We run parcel and meal deliveries in towns and pay for every repair ourselves. The vans we rent are too big for the last kilometre, so I want our own small driverless delivery vehicle: four wheels, battery-electric, no cab, with a locked cargo box. It should carry 400 kg, do 25 km/h, climb a 10 degree ramp fully laden and work a five-hour shift on one charge. Plan for 300 a year, at about €12,000 each to build, with all tooling paid off over the first year's batch.

It has to pass our 1.2 m gates and the 1.9 m depot door, park in a 2.2 m bay and turn round within a 3.5 m radius. Keep it under 400 kg empty, because of our trailer. I need at least 0.8 m³ of cargo space, reached from either kerb, with doors that unlock one at a time for different customers. Pavements are narrow, so an open door shouldn't stick out more than 0.7 m. It lives outdoors: IP44, please.

If it touches somebody with either end, the drive must cut out. If it dies in the street, the crew must still get the goods out and pull it onto a trailer. Our mechanics should be able to swap the battery, the power electronics, the computers and scraped outer panels without taking the vehicle apart. Two things are already settled. The autonomy team's kit has three lidars, 103 mm across and 72 mm high, plus six cameras, a radar and eight ultrasonic sensors. The wheels are the 12 inch ones that our tyre supplier stocks, with four holes on a 100 mm circle.

The designer's answer:

## What 750 kg asks of a small vehicle

I plan for 350 kg empty, split evenly between the axles, so 750 kg laden. The box's middle lies 857 mm behind the front axle on a wheelbase of 1060, so 81% of the payload rests on the rear. That gives 252 kg in front and 498 kg behind, or 249 kg on each rear tyre rated for 300.

- **Ramp:** 750 × 9.81 × sin 10° = 1.28 kN, or 275 N·m at a wheel radius of 0.215 m. Rolling resistance adds about 24 N·m.
- **Hard stop, 0.7 g:** with the centre of mass near 0.74 m, 0.7 × 7.36 × 0.74 / 1.06 = 3.6 kN moves to the front axle.
- **Hard corner, 0.5 g:** I let one front wheel carry the whole front axle, 2.5 kN, with 1.24 kN sideways at the road.
- **Shift:** a mean of 900 W for 5 h is 4.5 kWh.

## Four choices that set the layout

| Question | Taken | Also weighed | Why it loses |
|---|---|---|---|
| Battery | low, between the axles | on the rails, under the cargo floor | the pack is 230 high and would lift the cargo floor by 190; even with the box cut to 0.8 m³, 140 lower, the laden centre of mass rises by (400 × 120 + 52 × 365) / 750 = 89 mm, and the body leans more |
| Drive | one geared motor on a rear axle with differential | two hub motors | each would need a 138 N·m brake to hold the ramp; on the geared motor's shaft 24 N·m holds it |
| Doors | two leaves a side, 574 wide | one leaf a side | it would swing about 1.13 m over the pavement |
| Large panels | vacuum-formed sheet | injection moulding | metre-wide steel moulds can't be paid off over 300 vehicles |

## A low keel and high rails

Two keel rails, 40 × 40 × 2, run low at x = ±80 and carry the lower wishbones, steering rack and battery tray. Two main rails, 40 × 60 × 2.5, run above them at x = ±220. Posts join the levels, and the front ones carry the upper wishbones. Cross bearers on the rails take the box on six M10 bolts, with sleeves that keep the tubes from being crushed.

The tail is the hard place. If half the payload stood on the two tail bolts and a bump doubled it, each would carry 1.96 kN. The bearer overhangs its rail by 185: 1960 × 185 / 3540 mm³ = 102 MPa. The rail overhangs the damper beam by 285: 1960 × 285 / 7520 mm³ = 74 MPa. S235 bears both.

## Springs for a load that more than doubles the mass

Each front wheel has two wishbones 205 long and a coil-over damper that moves 0.73 of the wheel's travel. The payload takes about 6 mm of its bump stroke and the hard stop about 26, out of 39. The rear axle hangs on four trailing links and a lateral rod. Its dampers have 68 of bump, of which the payload takes about 15.

At full bump a rear spring is pressed 74 mm and pushes 7.4 kN. The damper beam, 40 × 40 × 3, overhangs the rail by 70: 7400 × 70 / 4810 mm³ = 108 MPa.

All four springs are 100 N/mm, which keeps one rate in stock.

## Turning, driving and holding

| Motion | Needed | Available |
|---|---|---|
| Climb 10°, laden | 299 N·m at the wheels | 384 N·m peak |
| Level road at 25 km/h | about 31 N·m | 3000 W × 0.95 / 32.3 rad/s = 88 N·m |
| Park on the ramp | 275 N·m | 40 × 11.56 = 462 N·m |
| Steer at a standstill, laden | 0.7 × 2470 N × 73 mm / 118 mm = 1.07 kN at the rack; about 1.5 kN at full lock, where the lever is shorter | 1.5 kN rated, 3 kN peak |

The rack moves 50 each way on arms 125 long, which turns the inner wheel about 30° and the outer one 23°. The bumper's outer corner then runs on a radius of about 3.0 m.

Rear hubs sit on 1:10 tapers with keys. Front hubs run on sealed double-row bearings, 25 × 52 × 37. Both have four studs on the stocked wheels' 100 mm circle.

## A box that opens on both sides

The frame is welded 6063 tube under 5052 sheet. The skins, about 4.9 m² at 2 mm, weigh 26 kg; 1 mm steel would weigh 38 kg and rust at the first scratch. A divider separates the front and rear bays, and two spine panels split the rear bay lengthwise and brace the open-sided box.

Each leaf turns on two concealed pivots, stops at 110° on a stay and has its own motor latch. A key release behind the left flap pulls all four latches by cable when the power is gone.

## How each family is made at 300 a year

| Pieces | Material | Process | What it asks of the shape |
|---|---|---|---|
| Nose, skirts, bumper, fascias | ABS 3, face carrier 2.5 | vacuum forming, then saw or router | slopes that release, round corners, brackets bonded behind |
| Face panels | PC 3 | vacuum forming | the upper one smoked, so display and status lamps shine through |
| Chassis and nose frame | S235 tube and plate | sawn or laser-cut, welded | square ends except on the tail braces, vents in closed tubes |
| Wishbones, knuckles, tow eyes | S355 plate | laser-cut, some folded, welded | wishbones' ball-joint and bush seats bored after welding |
| Spindles; hubs | S355; C45 | turned | thread runouts, masked fits |
| Box frame and skins | 6063; 5052 | sawn and TIG-welded; cut and folded | single bends, bonded laps |
| Pod shells, headlamp housings, badge, corner lenses | ASA, PC-ABS, PC | injection moulding | small tools, even walls, draft |
| Flap arms | 6063 | extruded, sawn | one constant section |

Axle, steering rack, dampers, brakes, wheels, latches and, apart from the lock and headlamp boards, the electrical units are bought complete, so their spares come from stock.

## Power down the middle, signals at the sides

A 51.2 V, 105 Ah pack feeds the traction controller through 25 mm² cores and a contactor. The heavy leads run along the middle, and those of the tail's lamps and sensors beside the main rails. The front brake hoses hang in free loops, so that the wheels can steer and rise.

Touch strips round both ends and a stop button open a safety relay. It drops the contactor and lets the spring brake close. That brake alone takes about 8 m from 25 km/h, so the vehicle controller puts the hydraulic brakes on too. The steering must work until the vehicle stands, which on the spring brake alone takes 2.3 s on the level and 5.3 s down the 10° ramp. It is therefore fed from ahead of the contactor, by a relay of its own that the safety relay drops after 6 s.

## Build order and the mechanic's way in

Weld and coat the chassis. Fit steering, front corners, rear axle and wheels, then battery and power tray, bumper and nose frame. The nose is bonded on a bench and lowered over its frame. The box, its doors and roof follow, then the roof lidar, skirts, side covers and tail.

- **Battery:** both side covers come off with three screws each, four bolts are undone, and the pack slides out between posts with 10 mm to spare on each side.
- **Power electronics:** four screws release the tray downward. It overlaps the rear beam by 12 mm, so it must be tilted on its way out.
- **Computers:** their panel comes out through a hatch in the front locker, which must be empty.

## Check against the brief

| Target | Verdict |
|---|---|
| 2.2 × 1.2 × 1.9 m | met: 1.911 × 1.068 × 1.678, over touch strips and lidar cap |
| Under 400 kg empty | not shown: I planned for 350, but steel frames 95, box 67, battery 52, axle 38, wheels 27 and the rest about 95 make roughly 375; that adds 6 kg to each tyre, so the loads above must be reworked and the vehicle weighed; if it is over, the steel nose deck and equipment panel, 16 kg together, must become aluminium |
| 400 kg payload | met by tyres, springs and the tubes worked above if it is spread through the box; all of it in the rear bay would put 306 kg on each rear tyre, over its 300, so the vehicle controller reads a travel sensor in each rear damper and won't drive off once the load presses one by more than 20 mm; the 10° ramp alone shifts that by 1280 × 0.74 / 1.06 / 2 / 100 = 4.5 mm, so it first takes out the slope, which the inertial unit gives; welds to be tested |
| 25 km/h, 10° laden | speed met; the ramp met on peak torque, 2.9 times the rated 104 N·m, so how long a climb may last is to be tested |
| Five hours | 4.5 of 5.4 kWh if the mean power holds; to be tested; a pack aged to 80% holds only 4.3, so the mean must come down to 860 W or the pack be made larger |
| 3.5 m turning radius | met: about 3.0 m |
| 0.8 m³ | met: 1.196 × 0.98 × 0.82 = 0.96, less shelves and posts |
| Either kerb, doors unlocked singly | single unlocking met with four latches; either kerb missed: both front doors open the same bay, but each rear door reaches only its own half, so one kerb gets at about 0.72 of the 0.96 m³; both spine panels must go and other bracing be worked out, which leaves two lockers instead of three |
| Door within 0.7 m | met: about 0.55 m |
| IP44 | missed: there are seals at doors, hatch and cowl, but the gap round the nose deck is open to spray from below and must be closed by a rubber lip; how that gets past headlamps and brackets as the nose is lowered, and where the heat goes that it keeps in, are to be worked out, and then all of it tested |
| Drive cuts out on touch | fitted at both ends; to be tested |
| Dead vehicle | goods: met by the key release; loading: the brake has a hand release and there are two tow eyes at each end, but the steering's worm holds the front wheels where they stopped, so pulling it with the wheels turned is to be tested; it would run off in a curve, so the worm's shaft ends in a hexagon, 10 across flats, for winding them straight by hand, with a jointed crank from the crew's kit, as the tyre hides it from the side; whether that reaches past a turned wheel is to be checked |
| Lidars, sensors, wheels | all three lidars, six cameras, the radar and eight ultrasonic sensors have their places; the radar's view through face panel and carrier is to be tested; the hubs are 66 across where they pass through the wheels, so the tyre supplier must confirm the centre hole, or the hubs be turned down |
| Swaps by our mechanics | met for battery, computers, skirts and tail; to be tested for the power electronics, whose tray must tilt past the rear beam, for the bumper, whose screw heads lie behind its band, and for the doors, whose pivots have quick-release pins; missed for the nose panels, which are bonded together and must be screwed on instead, with new seals at their seams; both joints and seals are to be worked out |
| €12,000 with tooling | not shown: parts, labour and tooling spread over 300 vehicles must be costed before release; formed panels, cut tube and bought axle and rack serve it |

These weak spots stay open, and the buyer has yet to answer on them:

- Without an anti-roll bar the laden body leans 7 to 8° per g. A 0.5 g corner would all but tip it: 0.5 × 0.74 + 0.04 for the lean = 0.41 m, against half a track of 0.42. The vehicle controller caps the speed by steering angle, at a limit to be found on a tilt table with the payload high and all on one side, which tips it sooner.
- The flanks have no touch strip. In a turn the vehicle controller stops for the ultrasonic sensors there, whose blind spots are to be tested; straight on it doesn't, as a 1.2 m gate leaves only 66 mm a side.
- The upper door pivots' screws lie under the bonded roof, which needs a plugged hole above each.
- The front tow eyes are the lowest point, about 100 mm above the road when empty; if kerbs or the trailer's ramp need more, they must move up.

Four changes aren't yet in the model that follows: the rear bay without its spine panels, the lip round the nose deck, the screwed nose panels and the roof's plugged holes. All four hold up its release.

design.py (build123d, millimetres) builds the pieces and their assembly, and ends with product, the parts list, where each made piece names the folder of its shop programs. Its other words: bodies: what moves as one, the first standing still; joins: how the copies of a body hold; joints: a tree, each at 0 in the pose drawn; stops: copies that meet at the end of a range; loops: pins that close a linkage; couples: gears, screws, belts and cables; rolls: how it runs on the floor; springs: their two ends; cables: drawn only; order: each copy with the way it comes from, and how far; show: about six seconds of the product at work; along: threaded on before the wire is fixed; bends: pressed aside as the other moves; carries: the load of its use; yearly: how many are made in a year; spec: the ratings, loads, sizes and flows of such a product; drives: what moves each axis; tools: tool points with their payload; tolerances: datums, sizes and fits that matter, by piece. Part 1 of 5:

FILE: design.py
"""Cabless autonomous delivery vehicle: formed nose, aluminium locker box, tube chassis, rack steering and a driven rear axle."""

import math
from contextlib import contextmanager
from functools import cache

from build123d import *

# Sizes stand in the body's frame: x to the vehicle's left, y rearward from the front axle, z up.

# ---------------------------------------------------------------- axes and stance
WHEELBASE, FRONT_TRACK, REAR_TRACK = 1060, 790, 874
TYRE_D, TYRE_W, RIM_D = 430, 115, 305
FRONT_Z, REAR_Z = TYRE_D / 2, 169  # axle heights; the vehicle stands nose down
RAKE = math.degrees(math.atan2(FRONT_Z - REAR_Z, WHEELBASE))
STANCE = Pos(0, 0, FRONT_Z) * Rot(RAKE, 0, 0) * Pos(0, 0, -FRONT_Z)
PLUMB = STANCE.inverse()  # the kingpins stand upright in this stance
HALF_WIDTH, ROOF_Z = 520, 1455

# ---------------------------------------------------------------- skin
WALL, SEAM, BOND = 3, 2, 0.1  # formed wall, gap between panels, and adhesive line, which is drawn at its thinnest
CARRIER_WALL, MOULDED_WALL, DRAFT, ROUTED_R = 2.5, 2.5, 1.5, 5.5
ROOT_R, EDGE_BREAK = MOULDED_WALL / 2, 0.3  # inside corners of mouldings; the chamfer on cut edges that a hand meets, which isn't drawn
BEHIND = WALL + BOND  # depth of what is bonded to a panel's back
BEHIND_CARRIER = BEHIND + CARRIER_WALL + BOND
NOSE_END, BELT_Z, LIP_Z = 254, 577, 292
FASCIA_X, FENDER_END, TAIL_X, SKIRT_Z = 318, 209, 470, 180
FACE_X, FACE_Z, FACE_SPLIT, FACE_R = 396, (503, 1240), 734, (70, 48)  # the black face; corner radii below and above
COWL_SEAM = ((-300, 1191), (-178, 1191), (-50, 1280), (105, 1372), (180, 1402), (300, 1402))  # y, z
FRONT_ARCH, REAR_ARCH = (32, 240, 245), (1098, 198, 292)  # y, z, radius
SKIRT_EDGE = ((190, 409), (857, 501), (985, 462))  # the skirt's lower edge between the arches
FENDER_HEEL = 412
TRIM_W, TRIM_PROUD, FLARE_LAND = 40, 4, 24
FLARES = {"fender": (FRONT_ARCH, 511, 3, 50), "skirt": (REAR_ARCH, HALF_WIDTH, 0, 30)}  # the raised lip round an arch: x of its foot, its yaw, and how deep its flank runs
NOSE_SEAL, TAPE = (498, 1438, 4, 5), (24, 2)  # the seal's opening in x and z, its free thickness and its lap under the skin; the seam tape's section
PEDESTAL_Z = 1503

# A cage is a stack of rings, each the left half of a plan outline from front to rear; its edges are blended by the given lengths.
NOSE = (
    (((110, -378, 255), (300, -370, 255), (435, -353, 255), (492, -300, 255), (499, -150, 255), (517, 40, 255), (521, 290, 255)),
     ((110, -378, 280), (300, -370, 280), (435, -353, 280), (492, -300, 280), (499, -150, 280), (517, 40, 280), (521, 290, 280)),
     ((110, -378, 328), (300, -370, 328), (433, -352, 332), (489, -299, 336), (498, -150, 345), (517, 40, 350), (521, 290, 350)),  # lip
     ((110, -347, 358), (300, -331, 372), (402, -302, 412), (455, -254, 425), (494, -140, 440), (517, 40, 450), (521, 290, 450)),  # root of the flare
     ((110, -353, 458), (295, -335, 458), (399, -306, 462), (446, -260, 470), (488, -140, 500), (515, 40, 520), (521, 290, 520)),  # chin crease
     ((110, -333, 500), (290, -317, 500), (402, -300, 505), (434, -270, 520), (477, -140, 565), (512, 40, 572), (521, 290, 572)),  # foot of the face
     ((110, -304, 820), (290, -288, 820), (404, -272, 820), (433, -244, 820), (475, -125, 850), (512, 50, 880), (521, 290, 900)),
     ((110, -233, 1247), (290, -219, 1245), (403, -205, 1228), (434, -176, 1200), (470, -62, 1282), (506, 88, 1370), (521, 290, 1408)),  # head of the face
     ((110, -221, 1277), (285, -207, 1274), (382, -190, 1264), (414, -158, 1264), (452, -42, 1350), (490, 112, 1457), (509, 290, 1457)),  # brow and shoulder
     ((55, -166, 1308), (118, -163, 1309), (160, -156, 1312), (178, -130, 1325), (198, -20, 1385), (192, 125, 1457), (168, 251, 1457)),  # pedestal's foot
     ((38, 40, 1462), (77, 40, 1471), (100, 36, 1480), (114, 51, 1480), (127, 99, 1482), (137, 170, 1489), (133, 246, 1484)),  # the scoop under the lidar
     ((35, 56, 1503), (70, 58, 1503), (92, 62, 1503), (105, 78, 1503), (112, 125, 1503), (114, 190, 1503), (108, 243, 1503)),  # pedestal's top
     ((30, 76, 1503), (60, 78, 1503), (78, 82, 1503), (88, 92, 1503), (93, 130, 1503), (95, 186, 1503), (90, 225, 1503))),
    (200, 200, 16, 16, 200, 200, 28), (0, 5, 12, 30, 8, 10, 200, 12, 26, 22, 8, 14, 0))
TAIL = (  # behind the rear wheels
    (((514, 150, 140), (514, 1464, 140), (200, 1490, 140)),
     ((514, 150, 165), (514, 1464, 165), (200, 1490, 165)),
     ((520, 150, 390), (520, 1466, 390), (200, 1492, 390)),
     ((520, 150, 590), (520, 1458, 590), (200, 1474, 590)),
     ((520, 150, 620), (520, 1458, 620), (200, 1474, 620))),
    (10, 55, 200), (0, 5, 60, 5, 0))
BUMPER_Z, BUMPER_END, BAND_X = (132, 217), -215, 370
BUMPER = (
    (((110, -385, 100), (300, -372, 100), (440, -355, 100), (497, -312, 100), (502, -170, 100)),
     ((110, -385, 120), (300, -372, 120), (440, -355, 120), (497, -312, 120), (502, -170, 120)),
     ((110, -380, 217), (300, -367, 217), (437, -349, 217), (491, -308, 217), (497, -175, 217)),
     ((90, -345, 217), (280, -333, 217), (420, -322, 217), (460, -295, 217), (462, -205, 217))),
    (200, 200, 30, 30, 10), (0, 5, 7, 0))
BAND = (  # the bumper's upper band, between the lidars
    (((110, -372, 190), (290, -361, 190), (362, -353, 190), (373, -290, 190)),
     ((110, -372, 320), (290, -361, 320), (362, -353, 320), (373, -290, 320))),
    (200, 200, 18, 5), (0, 0))
SILL = (  # rings along x, each a whole outline in y and z
    (((380, 295, 163), (380, 741, 177), (380, 817, 156), (380, 821, 272), (380, 700, 256), (380, 298, 230)),
     ((395, 295, 163), (395, 741, 177), (395, 817, 156), (395, 821, 272), (395, 700, 256), (395, 298, 230)),
     ((515, 305, 173), (515, 745, 188), (515, 808, 169), (515, 812, 256), (515, 745, 229), (515, 308, 211)),
     ((515, 320, 185), (515, 748, 200), (515, 794, 188), (515, 796, 232), (515, 748, 216), (515, 321, 199))),
    (10, 25, 12, 19, 25, 10), (0, 5, 9, 0))
STRIP_Z, REAR_STRIP_Z, STRIP_H, STRIP_OUT, REAR_STRIP_START = 150, 196, 30, 20, 1393

# ---------------------------------------------------------------- what sits in the skin
DISPLAY_Z, DISPLAY_LIT, DISPLAY_CASE, DISPLAY_SOCKET = 945, (464, 152), (490, 172, 36), (150, -50)
LED_MODULE, STATUS_X, STATUS_Z, STATUS_D = 152, {"Green": -344, "Yellow": -321, "Blue": -298}, 1160, 18
BUTTON_AT, BUTTON_PLATE, BUTTON_D = (177, 1157), (70, 82), 56
LAMP_X, LAMP_Z, LAMP_R, LAMP_BAR, LAMP_T = 308, 620, 104, 28, 10  # headlamp: the triangle's middle, radius to its tips, bar width, thickness
CORNER_LAMP = ((-72, 578), (-172, 636), (-330, 636), (-330, 578))  # y, z
SONAR_SIZE, BOSS_D, BOSS_HOLE = (62, 36), 24, 24.5  # sensors and tail lamps reach through the skin with a round boss
SONAR_FRONT, SONAR_FENDER, SONAR_SKIRT, SONAR_REAR = (220, 400), (-185, 522), (645, 524), (220, 330)
BADGE_Y, BADGE_Z, BADGE_W, BADGE_TOP, BADGE_KNEE, BADGE_BOND, BADGE_FIELD = -362, (378, 490), 150, 44, 455, 0.19, 0.8
PLATE_SIZE, PLATE_T, PLATE_Z, PLATE_Y, PLATE_SCREWS = (214, 102), 1.5, 243, -389, (75, 276)
FLAP_Y, FLAP_Z = (20, 172), (820, 1075)
POD_X, POD_Y, POD_W, POD_Z, POD_LAMP_Z, POD_EYE_Z = (457, 523), 210, 58, (1235, 1514), 1400, 1480
LIDAR_D, LIDAR_H, CORNER_LIDAR, MAST_Y = 103, 72, (426, -286), 156
RISER_D, RISER_H, RISER_WALL, LID_H, LID_SPIGOT = 160, 72, 4, 26, 5
RISER_GASKET = (3, 2)  # free, and as the lid on its posts presses it
LIDAR_SEAL, LIDAR_GROOVE = (102, 2.5), (107, 19, 3.2)  # the O-ring round the roof lidar: bore and cord; its groove's diameter, z and width
CAP_PROFILE, CAP_T, CAP_BEND = ((0, 0), (78, 0), (109, 6), (110.5, 10)), 1.5, 3  # the sunshade's inner face, upside down
TAIL_LAMP = (260, 470, 150, 44)  # x, z, width, height
REAR_INDICATOR = (385, TAIL_LAMP[1], 80, TAIL_LAMP[3])

# ---------------------------------------------------------------- chassis
TUBE, TUBE_WALL, RAIL_H, RAIL_WALL = 40, 2, 60, 2.5
TUBE_PLUG = (5, 14)  # head and shank of the plugs in the tube ends that a hand reaches
KEEL_X, KEEL_Z, KEEL_FRONT = 80, 150, -302
RAIL_X, RAIL_Z, RAIL_Y = 220, 508, (-200, 1440)
PIVOT_Y, POST_X, CRADLE_X = 80, 310, 403
BEARER_Y, BEARER_L, BOX_BOLT_X = (300, 720, 1180, 1420), 1000, 425
KEEL_TOP, RAIL_UNDER, RAIL_TOP = KEEL_Z + TUBE / 2, RAIL_Z - RAIL_H / 2, RAIL_Z + RAIL_H / 2
BEAM_L, TRAY_T, BUMPER_PLATE_T, RACK_PLATE_T = 750, 3, 4, 5
CRADLE_Y = (BEARER_Y[0] - TUBE / 2, BEARER_Y[1] + TUBE / 2)
COVER_SCREWS_Y, DECK_BOLTS_Y, LINER_SCREW_Y, TRAY_SCREWS_Y = (370, 530, 690), (-178, 185), 70, (1235, 1375)
BRACKET_W, BRACKET_FOOT, BRACKET_LEG, BRACKET_REACH, REAR_BRACKET_X = 40, 30, 68, 48, (390, 355)  # the last under the tail bearer and under the rear beam
SKIRT_SCREW_X = HALF_WIDTH - WALL - BRACKET_REACH
LINER_W, LINER_PITCH, FACE_LEAN = 145, 80, 5
LINER_X = (367, SKIRT_SCREW_X - LINER_PITCH / 2)  # front, rear
BATTERY, BATTERY_BOLTS, BATTERY_SOCKET = (640, 360, 230), (338, 110), (144, 120)
RIVET_NUT_HEAD, WASHER_T = 1.5, 3
SLEEVE_D, SLEEVE_WALL = 18, 3  # welded through the tubes that the body bolts would crush
TOW_EYE_X, TOW_EYE_HOLE, TOW_EYE_DROP = (140, 200), 26, 34  # front, rear
TAIL_BRACE, TAIL_BRACE_FALL = (20, 20, 2), 55  # its section, and its slope from the axle bearer down to a tail post
TAIL_BRACE_L = (BEARER_Y[3] - BEARER_Y[2] - TUBE) / math.cos(math.radians(TAIL_BRACE_FALL))
POWER_TRAY_Y, POWER_WALL, POWER_UNIT_H = (1188, 1412), (394, 63), 65  # the splash walls' width and height
# The leads that pass the power tray's front wall: their unit, their place along its sockets, and their diameter.
PORTS = {"brake": ("Traction controller", -66, 5), "U": ("Traction controller", -55, 10), "V": ("Traction controller", -42, 10), "W": ("Traction controller", -29, 10),
         "encoder": ("Traction controller", -18, 5), "CAN": ("Traction controller", 0, 5), "steering minus": ("Traction controller", 18, 7), "pack minus": ("Traction controller", 31, 10),
         "converter minus": ("Traction controller", 44, 7), "coil": ("Contactor", 21, 4), "converter plus": ("Fuse box", -2, 7), "steering plus": ("Fuse box", 7, 7), "pack plus": ("Fuse box", 18, 10), "steering coil": ("Fuse box", -10, 4)}
ENTRY_X, ENTRY_H = (-170, 182), 18
COVER_X = CRADLE_X + TUBE / 2 + RIVET_NUT_HEAD

# ---------------------------------------------------------------- suspension, steering and hubs
EYE_W, CLEVIS_T, CLEVIS_W, CLEVIS_H, PIN_HOLE = 32, 4, 36, 30, 12.2
CLEVIS_GAP = EYE_W + 0.4  # the bolt draws the ears in
KINGPIN_X, BALL_Z, BALL_R, RACK_BALL_R, STUD_RISE = 335, (150, 330), 12.5, 10, 22
TAPER_D, TAPER_L, STUD_TAPER, TAPER_BOSS, TAPER_BOSS_HOLE = 16, 16, 1 / 8, (22, 28), 22.2  # ball studs with the usual taper of 1:8; their boss's spigot and head
PIVOT_X = KEEL_X + TUBE / 2 + CLEVIS_H
ARM_L = KINGPIN_X - PIVOT_X
LINK_D, LINK_BORE, LINK_THREAD = 20, 10, 32
LOWER_ARM_T, UPPER_ARM_T, ARM_LEG_W, BALL_SEAT_D = 12, 8, 24, 36
BUSH_D, BUSH_L, BUSH_EYE_D = 30, 26, 38
ARM_JIG_HOLES = [(35, -77), (35, 77)]  # they hold a wishbone in the welding jig and on the mill
KNUCKLE_T, KNUCKLE_W, KNUCKLE_X, KNUCKLE_R, SPINDLE_HOLE = 8, 70, 40, 15, 20.2
ARM_FOOT = (14, -29)  # the steering arm's foot: x of its back, which clears the way of the ball studs' nuts, and y of its toe
RACK_Y, RACK_Z, RACK_END, RACK_TRAVEL, STEER_BALL = 130, 200, 135, 50, (300, 120, 205)
RACK_BOLTS = [(x, y) for x in (-40, 40) for y in (116, 176)]
PINION_R, WORM_RATIO, WORM_Z = 8, 18, 245
PINION_Y = RACK_Y + 11.5 + PINION_R
WORM_Y = PINION_Y + 38.5
DAMPER_L, DAMPER_TOP_Z = {"Front": 268, "Rear": 340}, {"Front": RAIL_UNDER - CLEVIS_H, "Rear": RAIL_TOP - CLEVIS_H}
SPRING_FREE, SPRING_RATE, SPRING_WIRE, SPRING_D, SPRING_COILS, SPRING_DROP = 205, 100, 11, 56, 8.5, 28  # the upper seat lies SPRING_DROP under its eye
# From the empty vehicle's stance: droop, bump, and how far the spring is pressed. The payload takes 6 and 15 of the bump, and a laden stop of 0.7 g 26 more at the front.
# The springs resist roll with 17 and 19 kN m a radian, so the laden body leans 7 to 8 degrees a g.
DAMPERS = {"Front": (9, 39, 10), "Rear": (5, 68, 6)}
DAMPER_FOOT_Z = (PLUMB * Pos(0, 0, BALL_Z[0])).position.Z + LOWER_ARM_T / 2 + CLEVIS_H
DAMPER_FOOT_X = RAIL_X + math.sqrt(DAMPER_L["Front"] ** 2 - (DAMPER_TOP_Z["Front"] - DAMPER_FOOT_Z) ** 2)
REAR_DAMPER_Y, DAMPER_BEAM, LINK_SPREAD, LINK_TUBE_L = WHEELBASE + 55, (680, 3), 120, 232  # the beam's length and wall
LATERAL_X, LATERAL_Z, LATERAL_TUBE_L = (-POST_X + TUBE / 2 + CLEVIS_H, 265), 200, 465
# Hub sizes run outward along the axle from the wheel's middle plane.
HUB_Z, HUB_D, FLANGE_Z, FLANGE_D, STUD_PCD = (-14, 32), 66, (3, 13), 124, 100  # four M12 studs on a circle of 100
BEARING_D, BEARING_BORE, BEARING_W = 52, 25, 15  # 6205 at the axle's ends
WHEEL_BEARING_Z, CIRCLIP = (-11, 26), (55, 2, 2.15)  # wheel bearing DAC 25 x 52 x 37; circlip DIN 472: the groove's diameter, the ring's thickness, the groove's width
HUB_TAPER_D, HUB_TAPER = 30, 1 / 10  # the driven hubs are drawn onto a taper
WEB_Z = KINGPIN_X + KNUCKLE_X - FRONT_TRACK / 2
DISC_D, DISC_T, WHEEL_PAD_T, SPOKES = 180, 4, 4, 20
CALLIPER_BOLTS = ((100, -26), (100, 26))
HOSE_LOOP = (295, 258)  # x and z that a front brake hose's elbow points to; from there the hose loops up, clear of the steered wheel
KEY, KEY_FLOOR = (8, 7, 36), 10  # DIN 6885 A
GEAR_STAGE, GEAR_CENTRES, GEAR_ANGLE = 3.4, (88, 154), 150  # two equal stages; the shafts' distances from the axle, and their direction
TOP_SPEED = round(25e6 / 3600 / (math.pi * TYRE_D) * 360)  # degrees a second at 25 km/h

# ---------------------------------------------------------------- nose frame
NOSE_TUBE, NOSE_WALL, NOSE_REAR_Y, NOSE_FRONT, NOSE_TOP = 25, 1.5, 232, (262, -150), 1200
DECK_TOP, MAST_X, MAST_PLATE_D, MAST_PLATE_T = RAIL_TOP + TRAY_T, 36, 146, 5
NOSE_BRACKET_Z, POD_SCREWS_Z, POD_PLATE_T = (690, 1130), (1285, 1345), 8
PANEL_Z, PANEL_SCREW_X, PANEL_SCREWS_Z = (700, 960), 400, (730, 930)
DECK_BRACKETS = ((463, 120), (150, -271))
BOARD_SIZE, BOARD_AT, BOARD_T, BOARD_STAND = (120, 80), (90, 915), 1.6, 10
SUPPLY_PLUG, BUS_PLUG, LOCK_PLUGS, LAMP_PLUGS = (-42, 30), (-26, 30), [(16 * k - 8, 30) for k in range(4)], [(x, -30) for x in (-44, -33, -22, -11, 0, 11, 25, 41)]
LOOM_X, LOOM_HOLES_Y, POWER_WAY, NOSE_LOOM = 270, (-228, 130), (-40, 10), (100, 700)  # cable ways: beside the rails, through the deck, across the nose (y, z)
GROMMETS = {"Deck": (44, 40), "Wall": (34, 30), "Post": (13, 10)}  # hole and bore
# Bought electrical units: case size, the plate that carries it, and its place on that plate.
UNITS = {
    "Driving computer": ((260, 200, 85), "panel", (-235, 855)),
    "Network router": ((150, 90, 35), "panel", (0, 800)),
    "Vehicle controller": ((150, 110, 40), "panel", (180, 810)),
    "Safety relay": ((90, 60, 50), "panel", (322, 920)),
    "Brake actuator": ((170, 80, 90), "deck", (100, -20)),
    "Voltage converter": ((160, 100, 55), "deck", (100, 170)),
    "Backup battery": ((150, 66, 98), "deck", (-105, 170)),
    "Blade fuse box": ((90, 50, 35), "deck", (345, 185)),
    "Inertial unit": ((50, 50, 24), "deck", (-130, 30)),
    "Speaker": ((100, 100, 60), "deck", (-120, -160)),
    "Radar": ((100, 34, 66), "deck", (0, -262)),
    "Backup charger": ((90, 50, 35), "deck", (-345, 185)),
    "Charge relay": ((56, 44, 50), "deck", (-340, -150)),
    "Traction controller": ((180, 130, POWER_UNIT_H), "power tray", (-92, 1330)),
    "Contactor": ((60, 50, POWER_UNIT_H), "power tray", (60, 1330)),
    "Fuse box": ((60, 50, POWER_UNIT_H), "power tray", (152, 1330)),
}

# ---------------------------------------------------------------- cargo box
BOX_Y, BOX_Z, SHEET_T, FLOOR_T = (256, 1458), RAIL_TOP + TUBE, 2, 3
BOX_TUBE, BOX_SLIM, BOX_WALL = 30, 20, 2
BOX_MID, BOX_X = sum(BOX_Y) / 2, HALF_WIDTH - BOX_TUBE
OPENING_Y = (BOX_Y[0] + SHEET_T + BOX_SLIM, BOX_Y[1] - SHEET_T - BOX_SLIM)
OPENING_Z = (BOX_Z + BOX_TUBE, ROOF_Z - SHEET_T - BOX_SLIM)
FLOOR_TOP, DOOR_Z = OPENING_Z[0] + FLOOR_T, sum(OPENING_Z) / 2
FLOOR_BEAMS_Y = (300, 510, 720, 950, 1180, 1420)
DOOR_T, DOOR_GAP, DOOR_CLEAR, DOOR_PIVOT, DOOR_OPEN = 20, 3, 6.5, (10, 12), 110
PIVOT_SCREWS, SEAL_FREE = (0, 40), 14  # the shut door presses its seal to 10
DOOR_W, DOOR_H = BOX_MID - OPENING_Y[0] - 1.5 * DOOR_GAP, OPENING_Z[1] - OPENING_Z[0] - 2 * DOOR_CLEAR
PULL_OFF, PULL_SIZE = 83, (30, 136)  # from the middle seam
LOCK_Z, LOCK_X, LOCK_SLOT, LOCK_TRAVEL, LOCK_WAY = 880, BOX_X - BOX_TUBE / 2, 25, 12, 90
SHELF_W, SHELF_RIVETS_X = 900, (-400, -135, 135, 400)
PIVOT_FOOT, PIVOT_PIN_L, PIVOT_BLOCK_TOP = 4, 30, 42  # the doors hang on their lower pins, 2.5 clear of both feet
STAY_DOOR, STAY_SHELF = (130, 28), (400, 88)  # a stay's ends: along the shut door from its pivot, and inward from it
STIFFENER_Z, STAY_SCREWS, SPINE_X, SPINE_FLANGE = 230, (-22, 28), 14, 20
RIB_L, STAY_Z = 2 * STIFFENER_Z - BOX_TUBE - 2, RIVET_NUT_HEAD + 0.2
STOP_AT, ANTENNA_Y = (-380, 1250), 1300
HATCH_X, HATCH_Z, HATCH_LAP, GASKET = 420, (668, 966), 28, (7, 2.2)  # the way from the front locker to the nose's electrics

# ================================================================ modelling helpers
UP, DOWN, AHEAD, ASTERN = (0, 0, 1), (0, 0, -1), (0, -1, 0), (0, 1, 0)
LOW = (Align.CENTER, Align.CENTER, Align.MIN)
HIGH = (Align.CENTER, Align.CENTER, Align.MAX)
SIDES = (1, -1)  # left, right
FAR = 2000


def aim(origin, z_dir, x_dir=None):
    """A place whose z axis points along z_dir."""
    z_dir = Vector(z_dir).normalized()
    x_dir = Vector(x_dir or ((1, 0, 0) if abs(z_dir.X) < 0.9 else (0, 1, 0)))
    return Plane(origin, (x_dir - z_dir * x_dir.dot(z_dir)).normalized(), z_dir).location


def polar(radius, angle):
    return radius * math.cos(math.radians(angle)), radius * math.sin(math.radians(angle))


def block(xs, ys, zs):
    """A box between two values on each axis."""
    xs, ys, zs = sorted(xs), sorted(ys), sorted(zs)
    return Solid.make_box(xs[1] - xs[0], ys[1] - ys[0], zs[1] - zs[0], Plane((xs[0], ys[0], zs[0])))


def rod(d, start, end):
    """A cylinder between two points."""
    way = Vector(end) - Vector(start)
    return Solid.make_cylinder(d / 2, way.length, Plane(aim(start, way)))


def outline(points, radius=0):
    """A face within a polygon, its corners rounded by one radius or by one each."""
    area = sum(a[0] * b[1] - a[1] * b[0] for a, b in zip(points, [*points[1:], points[0]]))
    face = Face(Wire.make_polygon(points if area > 0 else points[::-1]))
    for point, r in zip(points, radius if isinstance(radius, (tuple, list)) else [radius] * len(points)):
        if r:
            face = face.fillet_2d(r, [face.vertices().sort_by_distance(point)[0]])
    return face


def turned(points):
    """A solid of revolution about z from its half section of (radius, z)."""
    with BuildPart() as part:
        with BuildSketch(Plane.XZ):
            add(outline(points))
        revolve(axis=Axis.Z)
    return part.part


def ring(inner, outer, z, height):
    return turned([(inner, z), (outer, z), (outer, z + height), (inner, z + height)])


def other_hand(part):
    with BuildPart() as mirrored:
        add(part.mirror(Plane.YZ))
    return mirrored.part


def blended(lines, blends, closed):
    """Rounds the corners of parallel polylines alike, and gives each as a chain of parabolas by their control points."""
    count, chains = len(lines[0]), [[] for _ in lines]
    for k in range(count if closed else count - 1):
        j = (k + 1) % count
        length = sum((line[j] - line[k]).length for line in lines) / len(lines)
        a, b = min(blends[k] / length, 0.5), 1 - min(blends[j] / length, 0.5)
        stops = [a, (a + b) / 2, b] if b - a > 0.12 else [(a + b) / 2]
        for line, chain in zip(lines, chains):
            chain += [line[k] + (line[j] - line[k]) * t for t in stops + [1] * bool(blends[j])]
    return [chain + chain[:1] * closed for chain in chains]


def whole_rings(cage):
    """The cage's rings all round, with a blend for each point."""
    rings, blends = [[Vector(p) for p in ring] for ring in cage[0]], cage[1]
    if len({p.X for p in rings[0]}) == 1:
        return rings, blends
    return [ring + [Vector(-p.X, p.Y, p.Z) for p in ring[::-1]] for ring in rings], blends + blends[::-1]


def inset(rings, depth):
    """The rings moved inward, so that the surface lies deeper by depth everywhere."""
    moved = []
    for i, ring in enumerate(rings):
        moved.append([])
        for k, p in enumerate(ring):
            along = (p - ring[k - 1], ring[(k + 1) % len(ring)] - p)
            rising = [(rings[j][k] - p) * (j - i) for j in (i - 1, i + 1) if 0 <= j < len(rings)]
            normals = [a.cross(b).normalized() for a in along for b in rising]
            mean = sum(normals, Vector()).normalized()
            shift = mean * (len(normals) / sum(mean.dot(n) for n in normals))
            for n in normals * 4 if shift.length > 1.1 else ():  # at a corner, the place that is equally far from all its faces
                shift += n * (1 - n.dot(shift)) * 0.7
            moved[-1].append(p - shift * depth)
    return moved


@cache
def control_grid(cage, depth):
    rings, blends = whole_rings(cage)
    grid = blended(list(zip(*blended(rings, blends, True))), cage[2], False)
    moved = inset(list(zip(*grid[:-1])), depth)
    return [*zip(*moved)] + [[ring[0] for ring in moved]]


def patches(grid):
    return [[column[j:j + 3] for column in grid[i:i + 3]] for i in range(0, len(grid) - 1, 2) for j in range(0, len(grid[0]) - 1, 2)]


def solid_of(grid):
    ends = [Face(Wire([Edge.make_bezier(*(c[j] for c in grid[i:i + 3])) for i in range(0, len(grid) - 1, 2)])) for j in (0, -1)]
    return Solid(Shell([*map(Face.make_bezier_surface, patches(grid)), *ends])).fix()


@cache
def skin(cage, depth=0):
    """The smooth solid of a cage, its surface lying deeper by depth."""
    return solid_of(control_grid(cage, depth))


@cache
def on_skin(cage, start, way, depth=0, reach=2 * FAR):
    """The place where a line from outside first meets the skin; z points out of it, x lies level."""
    spans = list(zip(start, Vector(start) + Vector(way) * reach))
    near = [p for p in patches(control_grid(cage, depth))
            if all(min(v) <= max(span) and min(span) <= max(v) for v, span in zip(zip(*(q for row in p for q in row)), spans))]
    hits = [hit for p in near for hit in Face.make_bezier_surface(p).find_intersection_points(Axis(start, way))]
    point, normal = min(hits, key=lambda hit: hit[0].dot(Vector(way)))
    normal *= -math.copysign(1, normal.dot(Vector(way)))
    return aim(point, normal, Vector(UP).cross(normal))


def on_front(cage, x, z, depth=0):
    return on_skin(cage, (x, -FAR, z), ASTERN, depth)


def on_rear(cage, x, z, depth=0):
    return on_skin(cage, (x, FAR, z), AHEAD, depth)


def on_side(cage, side, y, z, depth=0):
    return on_skin(cage, (side * FAR, y, z), (-side, 0, 0), depth)


# ================================================================ formed panels
# The views along which panels are pulled and trimmed; outlines in them are (y, z), (x, z) and (x, y).
VIEWS = {"+X": (Plane.YZ, 1), "-X": (Plane.YZ, -1), "-Y": (Plane.XZ.offset(-200), 1), "+Y": (Plane.XZ, -1), "+Z": (Plane.XY, 1)}


def oval(at, size, play=0.5):
    return Pos(*at) * SlotOverall(size[0] + 2 * play, size[1] + 2 * play, mode=Mode.PRIVATE).face()


def disc(at, d):
    return Pos(*at) * Face(Wire.make_circle(d / 2))


def window(xs, ys, radius=0):
    return outline([(xs[0], ys[0]), (xs[1], ys[0]), (xs[1], ys[1]), (xs[0], ys[1])], radius)


def face_outline(grow):
    low, high = (r + grow for r in FACE_R)
    return window((-FACE_X - grow, FACE_X + grow), (FACE_Z[0] - grow, FACE_Z[1] + grow), (low, low, high, high))


def round_face():
    return window((-500, 500), (450, 1300)) - face_outline(0)


def lamp_outline(grow, tip=0):
    """The headlamp's triangle, one tip toward +x unless turned."""
    return outline([polar(LAMP_R + 2 * grow, tip + a) for a in (0, 120, 240)], max(16 + grow, 3 if grow > -LAMP_BAR - 1 else 2))


def lamp_openings():
    return [Pos(s * LAMP_X, LAMP_Z) * lamp_outline(5.5, 90 + 90 * s) for s in SIDES]


def display_opening(grow):  # its corners take the router's radius
    w, h = (v / 2 + grow for v in DISPLAY_LIT)
    return window((-w, w), (DISPLAY_Z - h, DISPLAY_Z + h), ROUTED_R)


def beside_seam(way, width=SEAM):
    """All that lies above (1) or below (-1) the cowl's seam."""
    line = [(y, z + way * -width / 2) for y, z in COWL_SEAM]
    return outline(line + [(line[-1][0], 1300 + way * 300), (line[0][0], 1300 + way * 300)], (0, 20, 600, 300, 100, 0, 0, 0))


def flap_opening():
    return window((FLAP_Y[0] - SEAM - 1, FLAP_Y[1] + SEAM), (FLAP_Z[0] - SEAM, FLAP_Z[1] + SEAM), ROUTED_R)


def riser_screws():
    return [polar(RISER_D / 2 - 16, a) for a in (45, 135, 225, 315)]


def bumper_screws():
    return [(s * x, y) for s in SIDES for x, y in ((150, -320), (320, -330))]


def pod_notch(side):
    return window((side * (POD_X[0] - 1.5), side * 600), (POD_Y - POD_W / 2 - 1.5, POD_Y + POD_W / 2 + 1.5), (13.5, 0, 0, 13.5))


def pod_slot():
    return oval((0, 0), (600, POD_W), 1.5).rotate(Axis.Z, 90).moved(Pos(POD_Y, POD_Z[0] + 300))


@cache
def panel_plan(name):
    """A panel's cage, depth under the skin, pull, the box that it is sawn to, and what the router takes out in each view."""
    gap, arch = SEAM / 2, lambda a: disc(a[:2], 2 * a[2])
    outer = (FACE_X + SEAM, 600)
    if name == "cowl":
        return NOSE, 0, "+Z", ((-600, 600), (-400, NOSE_END), (COWL_SEAM[0][1] + gap, 1600)), {
            "-Y": [face_outline(SEAM)], "+X": [beside_seam(-1)], "-X": [beside_seam(-1)], "+Z": [*map(pod_notch, SIDES)]}
    if name == "nose side":
        lamp = outline([(CORNER_LAMP[0][0] + 30, BELT_Z - 16), *CORNER_LAMP[1:3], (-330, BELT_Z - 16)], (0, 20, 0, 0))
        return NOSE, 0, "+X", (outer, (-400, NOSE_END), (BELT_Z + gap, 1500)), {
            "+X": [beside_seam(1), pod_slot(), lamp, flap_opening()]}
    if name == "flap":  # sawn, so its corners are square
        return NOSE, 0, "+X", ((480, 600), FLAP_Y, FLAP_Z), {}
    if name == "corner lamp":
        return NOSE, BEHIND, "+X", ((FACE_X + 4, 600), (-400, CORNER_LAMP[0][0] + 20), (BELT_Z - 12, CORNER_LAMP[1][1] + 12)), {}
    if name == "fender":
        return NOSE, 0, "+X", ((FASCIA_X + gap, 600), (-400, FENDER_END), (LIP_Z, BELT_Z - gap)), {
            "+X": [arch(FRONT_ARCH), window((100, 300), (200, FENDER_HEEL))], "-Y": [face_outline(SEAM)]}
    if name == "fascia":
        return NOSE, 0, "-Y", ((-FASCIA_X + gap, FASCIA_X - gap), (-400, -200), (LIP_Z, FACE_Z[0] - SEAM)), {}
    if name == "upper face":
        return NOSE, 0, "-Y", ((-FACE_X, FACE_X), (-400, -100), (FACE_SPLIT + gap, FACE_Z[1])), {"-Y": [round_face()]}
    if name == "lower face":
        return NOSE, 0, "-Y", ((-FACE_X, FACE_X), (-400, -100), (FACE_Z[0], FACE_SPLIT - gap)), {"-Y": [round_face(), *lamp_openings()]}
    if name == "face carrier":  # laps behind all the nose's panels and ties them together
        return NOSE, BEHIND, "-Y", ((-FACE_X - 20, FACE_X + 20), (-400, -182), (FACE_Z[0] - 24, FACE_Z[1] + 16)), {
            "-Y": [display_opening(3), *lamp_openings(), *(window((s * (FACE_X + 1), s * 500), (BELT_Z - 16, 652), (ROUTED_R, 0, 0, ROUTED_R)) for s in SIDES)]}
    if name == "skirt":
        return TAIL, 0, "+X", ((TAIL_X + gap, 600), (FENDER_END + SEAM, 1600), (SKIRT_Z, BELT_Z - gap)), {
            "+X": [arch(REAR_ARCH), outline([*SKIRT_EDGE, (SKIRT_EDGE[-1][0], 100), (SKIRT_EDGE[0][0], 100)], (0, 40, 0, 0, 0))]}
    if name == "rear fascia":
        return TAIL, 0, "+Y", ((-TAIL_X + gap, TAIL_X - gap), (1400, 1600), (SKIRT_Z, BELT_Z - gap)), {}
    if name == "bumper":
        room = outline([(-462, -100), (-462, -250), (-360, -250), (-340, -306), (340, -306), (360, -250), (462, -250), (462, -100)], (0, 10, 10, 10, 10, 10, 10, 0))
        return BUMPER, 0, "+Z", ((-600, 600), (-400, BUMPER_END), (BUMPER_Z[0], 300)), {
            "+Z": [room, *(disc((s * CORNER_LIDAR[0], CORNER_LIDAR[1]), LIDAR_D + 2) for s in SIDES)]}
    if name == "bumper band":
        return BAND, 0, "-Y", ((-BAND_X, BAND_X), (-400, -318), (BUMPER_Z[1] + 1, LIP_Z - 1)), {}
    if name == "sill blade":
        return SILL, 0, "+X", ((COVER_X + SHEET_T + BOND, 600), (200, 900), (100, 300)), {}


def corner_led_place(side):
    return on_side(NOSE, side, -200, BELT_Z + 26, BEHIND + WALL)


def status_place(x):
    return on_front(NOSE, x, STATUS_Z, BEHIND + CARRIER_WALL)


def panel_holes(name):
    """The holes that are drilled in a panel, each as its place on the outer face and its diameter."""
    if name == "cowl":
        return [(Pos(x, MAST_Y + y, PEDESTAL_Z), d) for points, d in (([(0, 0)], BOSS_HOLE), (riser_screws(), 10)) for x, y in points]
    if name == "nose side":
        return [(on_side(NOSE, 1, *BUTTON_AT), BOSS_HOLE)]
    if name == "face carrier":
        return [(status_place(x) * Pos(0, 0, CARRIER_WALL), STATUS_D + 0.5) for x in STATUS_X.values()]
    if name == "corner lamp":
        return [(corner_led_place(1) * Pos(0, 0, WALL), 10.2)]
    if name == "fender":
        return [(on_side(NOSE, 1, *SONAR_FENDER), BOSS_HOLE)]
    if name == "fascia":
        return [(on_front(NOSE, s * SONAR_FRONT[0], SONAR_FRONT[1]), BOSS_HOLE) for s in SIDES]
    if name == "skirt":
        return [(on_side(TAIL, 1, *SONAR_SKIRT), BOSS_HOLE)]
    if name == "rear fascia":
        return [(on_rear(TAIL, LOOM_X, REAR_STRIP_Z), 8), *((on_rear(TAIL, s * x, z), BOSS_HOLE) for s in SIDES for x, z in (SONAR_REAR, TAIL_LAMP[:2], REAR_INDICATOR[:2]))]
    if name == "bumper":
        return [(on_front(BUMPER, LOOM_X, STRIP_Z), 8), *((Pos(*point, BUMPER_Z[1]), 7) for point in bumper_screws())]
    return []


def panel_wall(name):
    return CARRIER_WALL if name == "face carrier" else WALL


def flare(name, deeper):
    """The raised lip round a wheel arch: a flat land with a flank of 45 degrees."""
    (y, z, radius), x, yaw, high = FLARES[name]
    edge = radius + FLARE_LAND - deeper * math.tan(math.pi / 8)
    with BuildPart() as lip:
        with BuildSketch(Plane.XZ):
            add(outline([(0, -deeper), (edge, -deeper), (edge + high, -deeper - high), (0, -deeper - high)], (0, 8 - deeper, 0, 0)))
        revolve(axis=Axis.Z)
    return aim((x + TRIM_PROUD, y, z), (*polar(1, -yaw), 0), DOWN) * lip.part


@cache
def panel_solid(name, deeper):
    """All that lies behind a panel's outer face, or behind one that much deeper."""
    cage, depth = panel_plan(name)[:2]
    return skin(cage, depth + deeper) + flare(name, deeper) if name in FLARES else skin(cage, depth + deeper)


def formed(name):
    """A vacuum-formed panel: the wall under the skin, sawn to its box, routed to its outlines and drilled."""
    box, trims = panel_plan(name)[3:]
    with BuildPart() as panel:
        add(panel_solid(name, 0) & block(*box))
        add(panel_solid(name, panel_wall(name)), mode=Mode.SUBTRACT)
        for view, faces in trims.items():
            plane, way = VIEWS[view]
            for face in faces:
                extrude(plane * face, amount=FAR, dir=plane.z_dir * way, mode=Mode.SUBTRACT, clean=False)
        for place, d in panel_holes(name):
            with Locations(place):
                Cylinder(d / 2, 4 * WALL, mode=Mode.SUBTRACT)
    return panel.part


def make_cowl():
    return formed("cowl")


@cache
def make_left_nose_side():
    return formed("nose side")


def make_right_nose_side():
    return other_hand(make_left_nose_side())


@cache
def make_service_flap():
    return formed("flap")


def make_charging_flap():
    return other_hand(make_service_flap())


@cache
def make_left_fender():
    return formed("fender")


def make_right_fender():
    return other_hand(make_left_fender())


def make_fascia():
    return formed("fascia")


def make_upper_face_panel():
    return formed("upper face")


def make_lower_face_panel():
    return formed("lower face")


def make_face_carrier():
    return formed("face carrier")


@cache
def make_left_skirt():
    return formed("skirt")


def make_right_skirt():
    return other_hand(make_left_skirt())


def make_rear_fascia():
    return formed("rear fascia")


def make_bumper():
    return formed("bumper")


def make_bumper_band():
    return formed("bumper band")


@cache
def make_left_sill_blade():
    return formed("sill blade")


def make_right_sill_blade():
    return other_hand(make_left_sill_blade())


# ================================================================ lamps and fittings in the skin
LAMP_FLANGE_Z, LAMP_BOARD_Z, LAMP_FLOOR_Z, LAMP_PLUG, LAMP_GROOVE = -7, -16, -24, (-38, 0), (5, 3)
ISLAND_WALL = 2  # thinner than the rest, as it thickens in the tips
LAMP_SCREWS = [polar(LAMP_R - 30, a) for a in (0, 120, 240)]


def layer(cage, outer, inner, region):
    """What lies between two depths of the skin within a region."""
    return (skin(cage, outer) & region) - skin(cage, inner)


def make_nose_seal():
    """Laps under the rear edge of cowl and sides; the box presses its pad to the width of the seam."""
    x, top, free, lap = NOSE_SEAL
    end = block((-600, 600), (NOSE_END - lap, NOSE_END), (BOX_Z, 1600))
    with BuildPart() as seal:
        extrude((skin(NOSE, 0.3) & end).faces().filter_by(Plane.XZ).sort_by(Axis.Y)[-1], amount=free, dir=ASTERN)
        add(skin(NOSE, BEHIND) & end)
        extrude(Plane.XZ * window((-x, x), (0, top), 20), amount=300, dir=ASTERN, mode=Mode.SUBTRACT)
    return seal.part


def along_seam(width, x, ys):
    """A band along the cowl's seam, from x outward."""
    return extrude(Plane.YZ.offset(x) * (beside_seam(1, width) & beside_seam(-1, width) & window(ys, (0, 1600))), amount=200, dir=(1, 0, 0), mode=Mode.PRIVATE)


@cache
def make_left_seam_tape():  # backs the cowl's seam from the face carrier to the pod
    with BuildPart() as tape:
        add(layer(NOSE, BEHIND, BEHIND + TAPE[1], along_seam(TAPE[0], FACE_X + 20 + BOND, (-290, POD_Y - POD_W / 2 - 1.5))))
    return tape.part


def make_right_seam_tape():
    return other_hand(make_left_seam_tape())


@cache
def make_left_pod_sealant():  # fills the gap round the pod and the seam behind it
    slot = extrude(Plane.YZ * pod_slot(), amount=600, dir=(1, 0, 0), mode=Mode.PRIVATE) & extrude(pod_notch(1), amount=1600, dir=UP, mode=Mode.PRIVATE)
    with BuildPart() as bead:
        add(layer(NOSE, 0.3, WALL, slot + along_seam(SEAM, sum(POD_X) / 2, (POD_Y, NOSE_END))))
        for t in SIDES:
            add(pod_place(1, t) * pod_half(0), mode=Mode.SUBTRACT)
        add(block(((sum(POD_X) - BOND) / 2, (sum(POD_X) + BOND) / 2), (POD_Y - POD_W / 2, POD_Y + POD_W / 2), POD_Z), mode=Mode.SUBTRACT)
    return bead.part


def make_right_pod_sealant():
    return other_hand(make_left_pod_sealant())


@cache
def headlamp_place(side):
    """The housing's flat flange meets the carrier's back at its three corners."""
    def on_carrier(grow, angle):
        x, z = polar(LAMP_R - 16 + grow, angle + 90 + 90 * side)
        return on_front(NOSE, side * LAMP_X + x, LAMP_Z + z, BEHIND_CARRIER + 2.5 * BOND).position
    a, b, c = (on_carrier(14, angle) for angle in (0, 120, 240))
    middle = (a + b + c) / 3
    return aim(middle, (b - a).cross(c - a), a - middle) * Pos(0, 0, -LAMP_FLANGE_Z)


def lamp_prism(grow, start, end):
    """The headlamp's triangle, narrowing with the draft from one height to another."""
    return extrude(Plane.XY.offset(start) * lamp_outline(grow), amount=end - start, taper=1, mode=Mode.PRIVATE)


def level_face(part, z):
    """The largest flat face at a height."""
    return part.faces().filter_by(Plane.XY).filter_by_position(Axis.Z, z - 0.01, z + 0.01).sort_by(SortBy.AREA)[-1]


def make_headlamp_housing():
    w, seat = MOULDED_WALL, 2 - LAMP_T - BOND
    with BuildPart() as housing:
        add(lamp_prism(3, LAMP_FLANGE_Z, 1))
        add(lamp_prism(2, LAMP_FLANGE_Z, LAMP_FLOOR_Z - w))
        extrude(Plane.XY.offset(LAMP_FLANGE_Z) * lamp_outline(14), amount=-w)  # bonding flange
        add(lamp_prism(0.3, 2, seat), mode=Mode.SUBTRACT)  # seat of the light guide
        add(lamp_prism(-0.5, seat, LAMP_FLOOR_Z), mode=Mode.SUBTRACT)
        add(lamp_prism(-LAMP_BAR + 0.1, LAMP_FLOOR_Z, 1))  # the island, cored from behind
        add(lamp_prism(-LAMP_BAR + 0.1 - ISLAND_WALL, LAMP_FLOOR_Z - w, 1 - w), mode=Mode.SUBTRACT)
        for z in (LAMP_FLANGE_Z, LAMP_FLANGE_Z - w):  # the flange's roots
            fillet(level_face(housing, z).inner_wires()[0].edges(), ROOT_R)
        for z, radius in ((1 - w, ROOT_R), (LAMP_FLOOR_Z, ROOT_R), (LAMP_FLOOR_Z - w, ROOT_R + w)):  # under the island's top; the floor, inside and outside
            fillet(level_face(housing, z).edges(), radius)
        with Locations(*((*p, LAMP_FLOOR_Z) for p in LAMP_SCREWS)):
            Cone(3.1, 2.9, LAMP_BOARD_Z - LAMP_FLOOR_Z, align=LOW)
            with Locations((0, 0, -1)):
                Cylinder(1.15, 20, align=LOW, mode=Mode.SUBTRACT)
        with Locations((*LAMP_PLUG, LAMP_FLOOR_Z)):
            Box(12, 14, 8, mode=Mode.SUBTRACT)  # way for the plug
    return housing.part


def make_light_guide():
    """A closed ring, bonded all round to the housing and its island, so that it seals the lamp."""
    with BuildPart() as guide:
        with BuildSketch():
            add(lamp_outline(0) - lamp_outline(-LAMP_BAR))
        extrude(amount=LAMP_T)
        with Locations((LAMP_R / 2, 0, LAMP_T)):
            Box(LAMP_R, *LAMP_GROOVE, align=HIGH, mode=Mode.SUBTRACT)  # a groove parts the bars at the tip
    return guide.part


def make_headlamp_board():
    with BuildPart() as board:
        with BuildSketch():
            add(lamp_outline(-2.5) - lamp_outline(1 - LAMP_BAR))
            with Locations(*LAMP_SCREWS):
                Circle(1.6, mode=Mode.SUBTRACT)
        extrude(amount=BOARD_T)
    return board.part


LENS_X = FACE_X + 8


@cache
def make_left_corner_lamp():
    return formed("corner lamp")


def make_right_corner_lamp():
    return other_hand(make_left_corner_lamp())


@cache
def make_left_corner_lens():
    low, high = BELT_Z + 7, BELT_Z + 38
    side_view = Plane.YZ.offset(LENS_X) * outline([(-98, low), (-160, high), (-330, high), (-330, low)], (4, 12, 0, 0))
    with BuildPart() as lens:
        extrude(side_view, amount=100, taper=1)
        add(skin(NOSE, -0.5), mode=Mode.INTERSECT)
        add(skin(NOSE, WALL), mode=Mode.SUBTRACT)
        for z in (low + 10, high - 10):  # two flutes part it into three ribs
            add(layer(NOSE, -1.5, 0, block((FACE_X, 600), (-400, 0), (z - 1.5, z + 1.5))), mode=Mode.SUBTRACT)
    return lens.part


def make_right_corner_lens():
    return other_hand(make_left_corner_lens())


def make_indicator_led():
    return turned([(0, 2.5), (5, 2.5), (5, -0.3), (8, -0.3), (8, -12), (0, -12)])


def make_status_lamp():
    r = STATUS_D / 2
    return turned([(0, 2.2), (r, 2.2), (r, -0.2), (r + 2, -0.2), (r + 2, -12), (0, -12)])


def make_call_button():
    """A ring-lit touch button in a flat bezel."""
    with BuildPart() as button:
        with BuildSketch():
            RectangleRounded(*BUTTON_PLATE, 5)
        extrude(amount=2.5)
        chamfer(button.edges().group_by(Axis.Z)[-1], 1)
        add(ring(BUTTON_D / 2 - 7, BUTTON_D / 2, 1.5, 1), mode=Mode.SUBTRACT)
        Cylinder(BOSS_D / 2, 18, align=HIGH)
    return button.part


def shield(less, y):
    """The badge's outline at a place along y."""
    (low, high), face = BADGE_Z, Plane.XZ.offset(-y)
    rim = outline([(-BADGE_W / 2, low), (BADGE_W / 2, low), (BADGE_TOP / 2, high), (-BADGE_TOP / 2, high)], (16, 16, 10, 10)).outer_wire()
    return face * Face(rim.offset_2d(-less) if less else rim)


def badge_body(less):
    """Its sides stay as thin as the sunk field of its face."""
    return extrude(shield(min(less, WALL - BADGE_FIELD), BADGE_Y + 35), amount=35 - less, dir=AHEAD, taper=DRAFT, mode=Mode.PRIVATE)


def make_badge():
    with BuildPart() as badge:
        add(badge_body(0))
        fillet(badge.faces().sort_by(Axis.Y)[0].edges(), 2.5)
        extrude(shield(7, BADGE_Y), amount=BADGE_FIELD, dir=ASTERN, taper=20, mode=Mode.SUBTRACT)
        add(badge_body(WALL), mode=Mode.SUBTRACT)
        fillet(badge.edges().filter_by_position(Axis.Y, BADGE_Y + WALL - 0.01, BADGE_Y + WALL + 0.01), ROOT_R)
        add(skin(NOSE, -BADGE_BOND), mode=Mode.SUBTRACT)
        add(skin(NOSE, -2 * BADGE_BOND) & block((-BADGE_W, BADGE_W), (BADGE_Y, 0), (BADGE_Z[0] - 10, BADGE_KNEE)), mode=Mode.SUBTRACT)  # more room for adhesive below the chin
    return badge.part


def make_plate_post():
    x, z = PLATE_SCREWS
    with BuildPart() as post:
        add(rod(18, (x, PLATE_Y + PLATE_T, z), (x, PLATE_Y + 30, z)))
        add(skin(BAND, -BOND), mode=Mode.SUBTRACT)
        add(rod(3.3, (x, PLATE_Y, z), (x, PLATE_Y + 30, z)), mode=Mode.SUBTRACT)
    return post.part


def make_number_plate():
    with BuildPart() as plate:
        with BuildSketch():
            RectangleRounded(*PLATE_SIZE, 6)
            with Locations(*((s * PLATE_SCREWS[0], PLATE_SCREWS[1] - PLATE_Z) for s in SIDES)):
                SlotOverall(22, 4.5, mode=Mode.SUBTRACT)
        extrude(amount=PLATE_T)
    return plate.part


def make_ultrasonic_sensor():
    with BuildPart() as sensor:
        with BuildSketch():
            SlotOverall(*SONAR_SIZE)
        extrude(amount=3)
        fillet(sensor.edges().group_by(Axis.Z)[-1], 1.5)
        Cylinder(BOSS_D / 2, 18, align=HIGH)
        with Locations((0, 0, 2.5)):
            Cylinder(8, 2, align=LOW, mode=Mode.SUBTRACT)  # the transducer's face
    return sensor.part


def rear_lamp(size):
    with BuildPart() as lamp:
        with BuildSketch():
            SlotOverall(*size)
        extrude(amount=7)
        fillet(lamp.edges().group_by(Axis.Z)[-1], 4)
        Cylinder(BOSS_D / 2, 16, align=HIGH)
    return lamp.part


def make_tail_lamp():
    return rear_lamp(TAIL_LAMP[2:])


def make_rear_indicator():
    return rear_lamp(REAR_INDICATOR[2:])

def display_place():
    """The display's front face, clear of the curved carrier."""
    skin_place = Plane(on_front(NOSE, 1, DISPLAY_Z))
    return aim((0, skin_place.origin.Y, DISPLAY_Z), (0, skin_place.z_dir.Y, skin_place.z_dir.Z)) * Pos(0, 0, -24)


def make_display():
    w, h, d = DISPLAY_CASE
    with BuildPart() as display:
        Box(w, h, d, align=HIGH)
        with Locations((0, 0, -3)):
            Box(w + 36, h - 52, 3, align=HIGH)  # ears
        with GridLocations(LED_MODULE, 0, 3, 1):
            Box(LED_MODULE - 0.5, LED_MODULE - 0.5, 1.5, align=LOW)
        with GridLocations(w + 20, 90, 2, 2):
            Cylinder(2.25, 20, mode=Mode.SUBTRACT)
        with Locations((*DISPLAY_SOCKET, -d)):
            Box(26, 14, 8, align=HIGH)  # socket
    return display.part


@cache
def make_left_display_mount():
    place, x = display_place(), DISPLAY_CASE[0] / 2 + 10
    with BuildPart() as mount:
        with Locations(place * Pos(x + 6, 0, -3)):
            Box(30, 116, 40, align=LOW)
        add(skin(NOSE, BEHIND_CARRIER), mode=Mode.INTERSECT)
        with Locations(place * Pos(x, 45), place * Pos(x, -45)):
            Cylinder(1.65, 60, mode=Mode.SUBTRACT)
    return mount.part


def make_right_display_mount():
    return other_hand(make_left_display_mount())


def arch_span(arch, z_from, z_to):
    """The angles, from the rearward direction, at which an arch passes two heights: behind its middle, then ahead of it."""
    return math.degrees(math.asin((z_from - arch[1]) / arch[2])), 180 - math.degrees(math.asin((z_to - arch[1]) / arch[2]))


FRONT_TRIM, REAR_TRIM = arch_span(FRONT_ARCH, FENDER_HEEL + 1, LIP_Z + 1), arch_span(REAR_ARCH, SKIRT_Z + 1, SKIRT_EDGE[-1][1] + 4)


def arch_trim(arch, span):
    """A strip bent hot round z, symmetric about +x."""
    angle = round(span[1] - span[0])
    with BuildPart() as trim:
        with BuildSketch(Plane.XZ.rotated((0, 0, -angle / 2))):
            with Locations((arch[2] - BOND - WALL / 2, 0)):
                Rectangle(WALL, TRIM_W)
        revolve(axis=Axis.Z, revolution_arc=angle)
    return trim.part


def make_front_arch_trim():
    return arch_trim(FRONT_ARCH, FRONT_TRIM)


def make_rear_arch_trim():
    return arch_trim(REAR_ARCH, REAR_TRIM)


def touch_strip(cage, z, ys):
    """A round-nosed safety edge that follows the skin at height z."""
    (rings, blends), rows = whole_rings(cage), ((-8, -1), (STRIP_OUT, -1), (STRIP_OUT, 1), (-8, 1))
    level = [[Vector(p.X, p.Y, z + dz) for p in rings[1]] for dz in (0, 1)]
    stack = [[p + Vector(0, 0, way * STRIP_H / 2) for p in inset(level, -out)[0]] for out, way in rows]
    grid = blended(list(zip(*blended(stack, blends, True))), (0, STRIP_H / 2, STRIP_H / 2, 0), False)
    with BuildPart() as strip:
        add(solid_of(grid) & block((-600, 600), ys, (0, 400)))
        add(skin(cage, -BOND), mode=Mode.SUBTRACT)
        if cage is TAIL:
            lip = flare("skirt", -BOND)
            add([lip, lip.mirror(Plane.YZ)], mode=Mode.SUBTRACT)
    return strip.part


def make_front_touch_strip():
    return touch_strip(BUMPER, STRIP_Z, (-500, BUMPER_END))


def make_rear_touch_strip():  # behind the wheels
    return touch_strip(TAIL, REAR_STRIP_Z, (REAR_STRIP_START, 1600))


# ---------------------------------------------------------------- charging flap on the right, service flap on the left
FLAP_MID, FLAP_ARM_H, FLAP_PIN, FLAP_OPEN = sum(FLAP_Z) / 2, 80, (4, 90), 85
POCKET_X, POCKET_Y, POCKET_Z, POCKET_RIM = 446, (-38, 148), (807, 1088), 530  # the floor; the outline where the walls would reach x = POCKET_RIM
FLAP_CATCH, HINGE_RIVETS, PIN_SEAT = (FLAP_Y[1] - 12, FLAP_MID), (-22, 22), FLAP_PIN[0] - 0.03
LEDGE_Y, LATCH_GAP = (100, 185), 4  # a ledge carries the push latch, and lets the flap be pressed in
SOCKET_AT, ISOLATOR_AT, SOCKET_PEG, ISOLATOR_PEG = (95, FLAP_MID - 65), (95, FLAP_MID + 65), 27, 18
RELEASE_DEPTH = 50


def flap_pivot():
    """x and y of the flap's pin, as for a flap on the left."""
    return round(on_side(NOSE, 1, FLAP_Y[0] - 26, FLAP_MID).position.X) - 10, FLAP_Y[0] - 26


def latch_place(side):
    return on_side(NOSE, side, *FLAP_CATCH, WALL) * Pos(0, 0, -LATCH_GAP - BOND)


def pocket_tub(grow):
    def hollow(ys, floor_x):
        rim = window(*((low - grow, high + grow) for low, high in (ys, POCKET_Z)), 24 + grow)
        return extrude(Plane.YZ.offset(POCKET_RIM) * rim, amount=floor_x - grow - POCKET_RIM, taper=10, mode=Mode.PRIVATE)
    with BuildPart() as ledge:
        add(hollow(LEDGE_Y, POCKET_RIM - 35))
        split(bisect_by=Plane(latch_place(1)).offset(-BOND - grow))
        fillet(ledge.faces().sort_by(Axis.X)[0].edges(), 2 + grow)
    with BuildPart() as tub:
        add(hollow(POCKET_Y, POCKET_X))
        fillet(tub.edges().group_by(Axis.X)[0], 6 + grow)
        add(ledge.part)
    return tub.part


def pocket_holes(side):
    """The right pocket takes socket and main switch; the left one has the doors' release lock in the switch's place."""
    fittings = [(ISOLATOR_AT, BOSS_HOLE, ISOLATOR_PEG)] + [(SOCKET_AT, 44.5, SOCKET_PEG)] * (side < 0)
    spots = [spot for (y, z), d, peg in fittings for spot in (((y, z), d), ((y + peg, z), 4.1))] + [((flap_pivot()[1], FLAP_MID + z), 4.1) for z in HINGE_RIVETS]
    return [(latch_place(side), 12), *((in_pocket(side, spot), d) for spot, d in spots)]


def in_pocket(side, spot):
    return aim((side * POCKET_X, *spot), (side, 0, 0))


@cache
def left_pocket_blank():
    flange = block((0, 600), (POCKET_Y[0] - 16, LEDGE_Y[1] + 15), (POCKET_Z[0] - 15, POCKET_Z[1] + 15))
    with BuildPart() as left:
        add(flange - skin(NOSE, BEHIND + WALL))
        add(pocket_tub(WALL))
        fillet(left.edges(Select.NEW), 1.5)
        add(skin(NOSE, BEHIND), mode=Mode.INTERSECT)
        add(pocket_tub(0), mode=Mode.SUBTRACT)
    return left.part


def drilled_pocket(side):
    with BuildPart() as pocket:
        add(left_pocket_blank() if side > 0 else left_pocket_blank().mirror(Plane.YZ))
        for place, d in pocket_holes(side):
            with Locations(place):
                Cylinder(d / 2, 4 * WALL, mode=Mode.SUBTRACT)
    return pocket.part


def make_charge_pocket():
    return drilled_pocket(-1)


def make_service_pocket():
    return drilled_pocket(1)


def make_hinge_bracket():
    """Stands on z = 0 with its pin along y."""
    out, high = FLAP_ARM_H / 2 + 0.5 + TRAY_T, flap_pivot()[0] - POCKET_X
    with BuildPart() as bracket:
        extrude(Plane.YZ * folded([(-out, high + 5), (-out, 0), (out, 0), (out, high + 5)], TRAY_T), amount=8, both=True)
        extrude(Plane.XZ * window((-8, 8), (0, high + 5), (0, 0, 6, 6)), amount=out, both=True, mode=Mode.INTERSECT)
        add(rod(PIN_SEAT, (0, -out, high), (0, out, high)), mode=Mode.SUBTRACT)
        with Locations(*((0, y) for y in HINGE_RIVETS)):
            Cylinder(2.05, 10, mode=Mode.SUBTRACT)
    return bracket.part
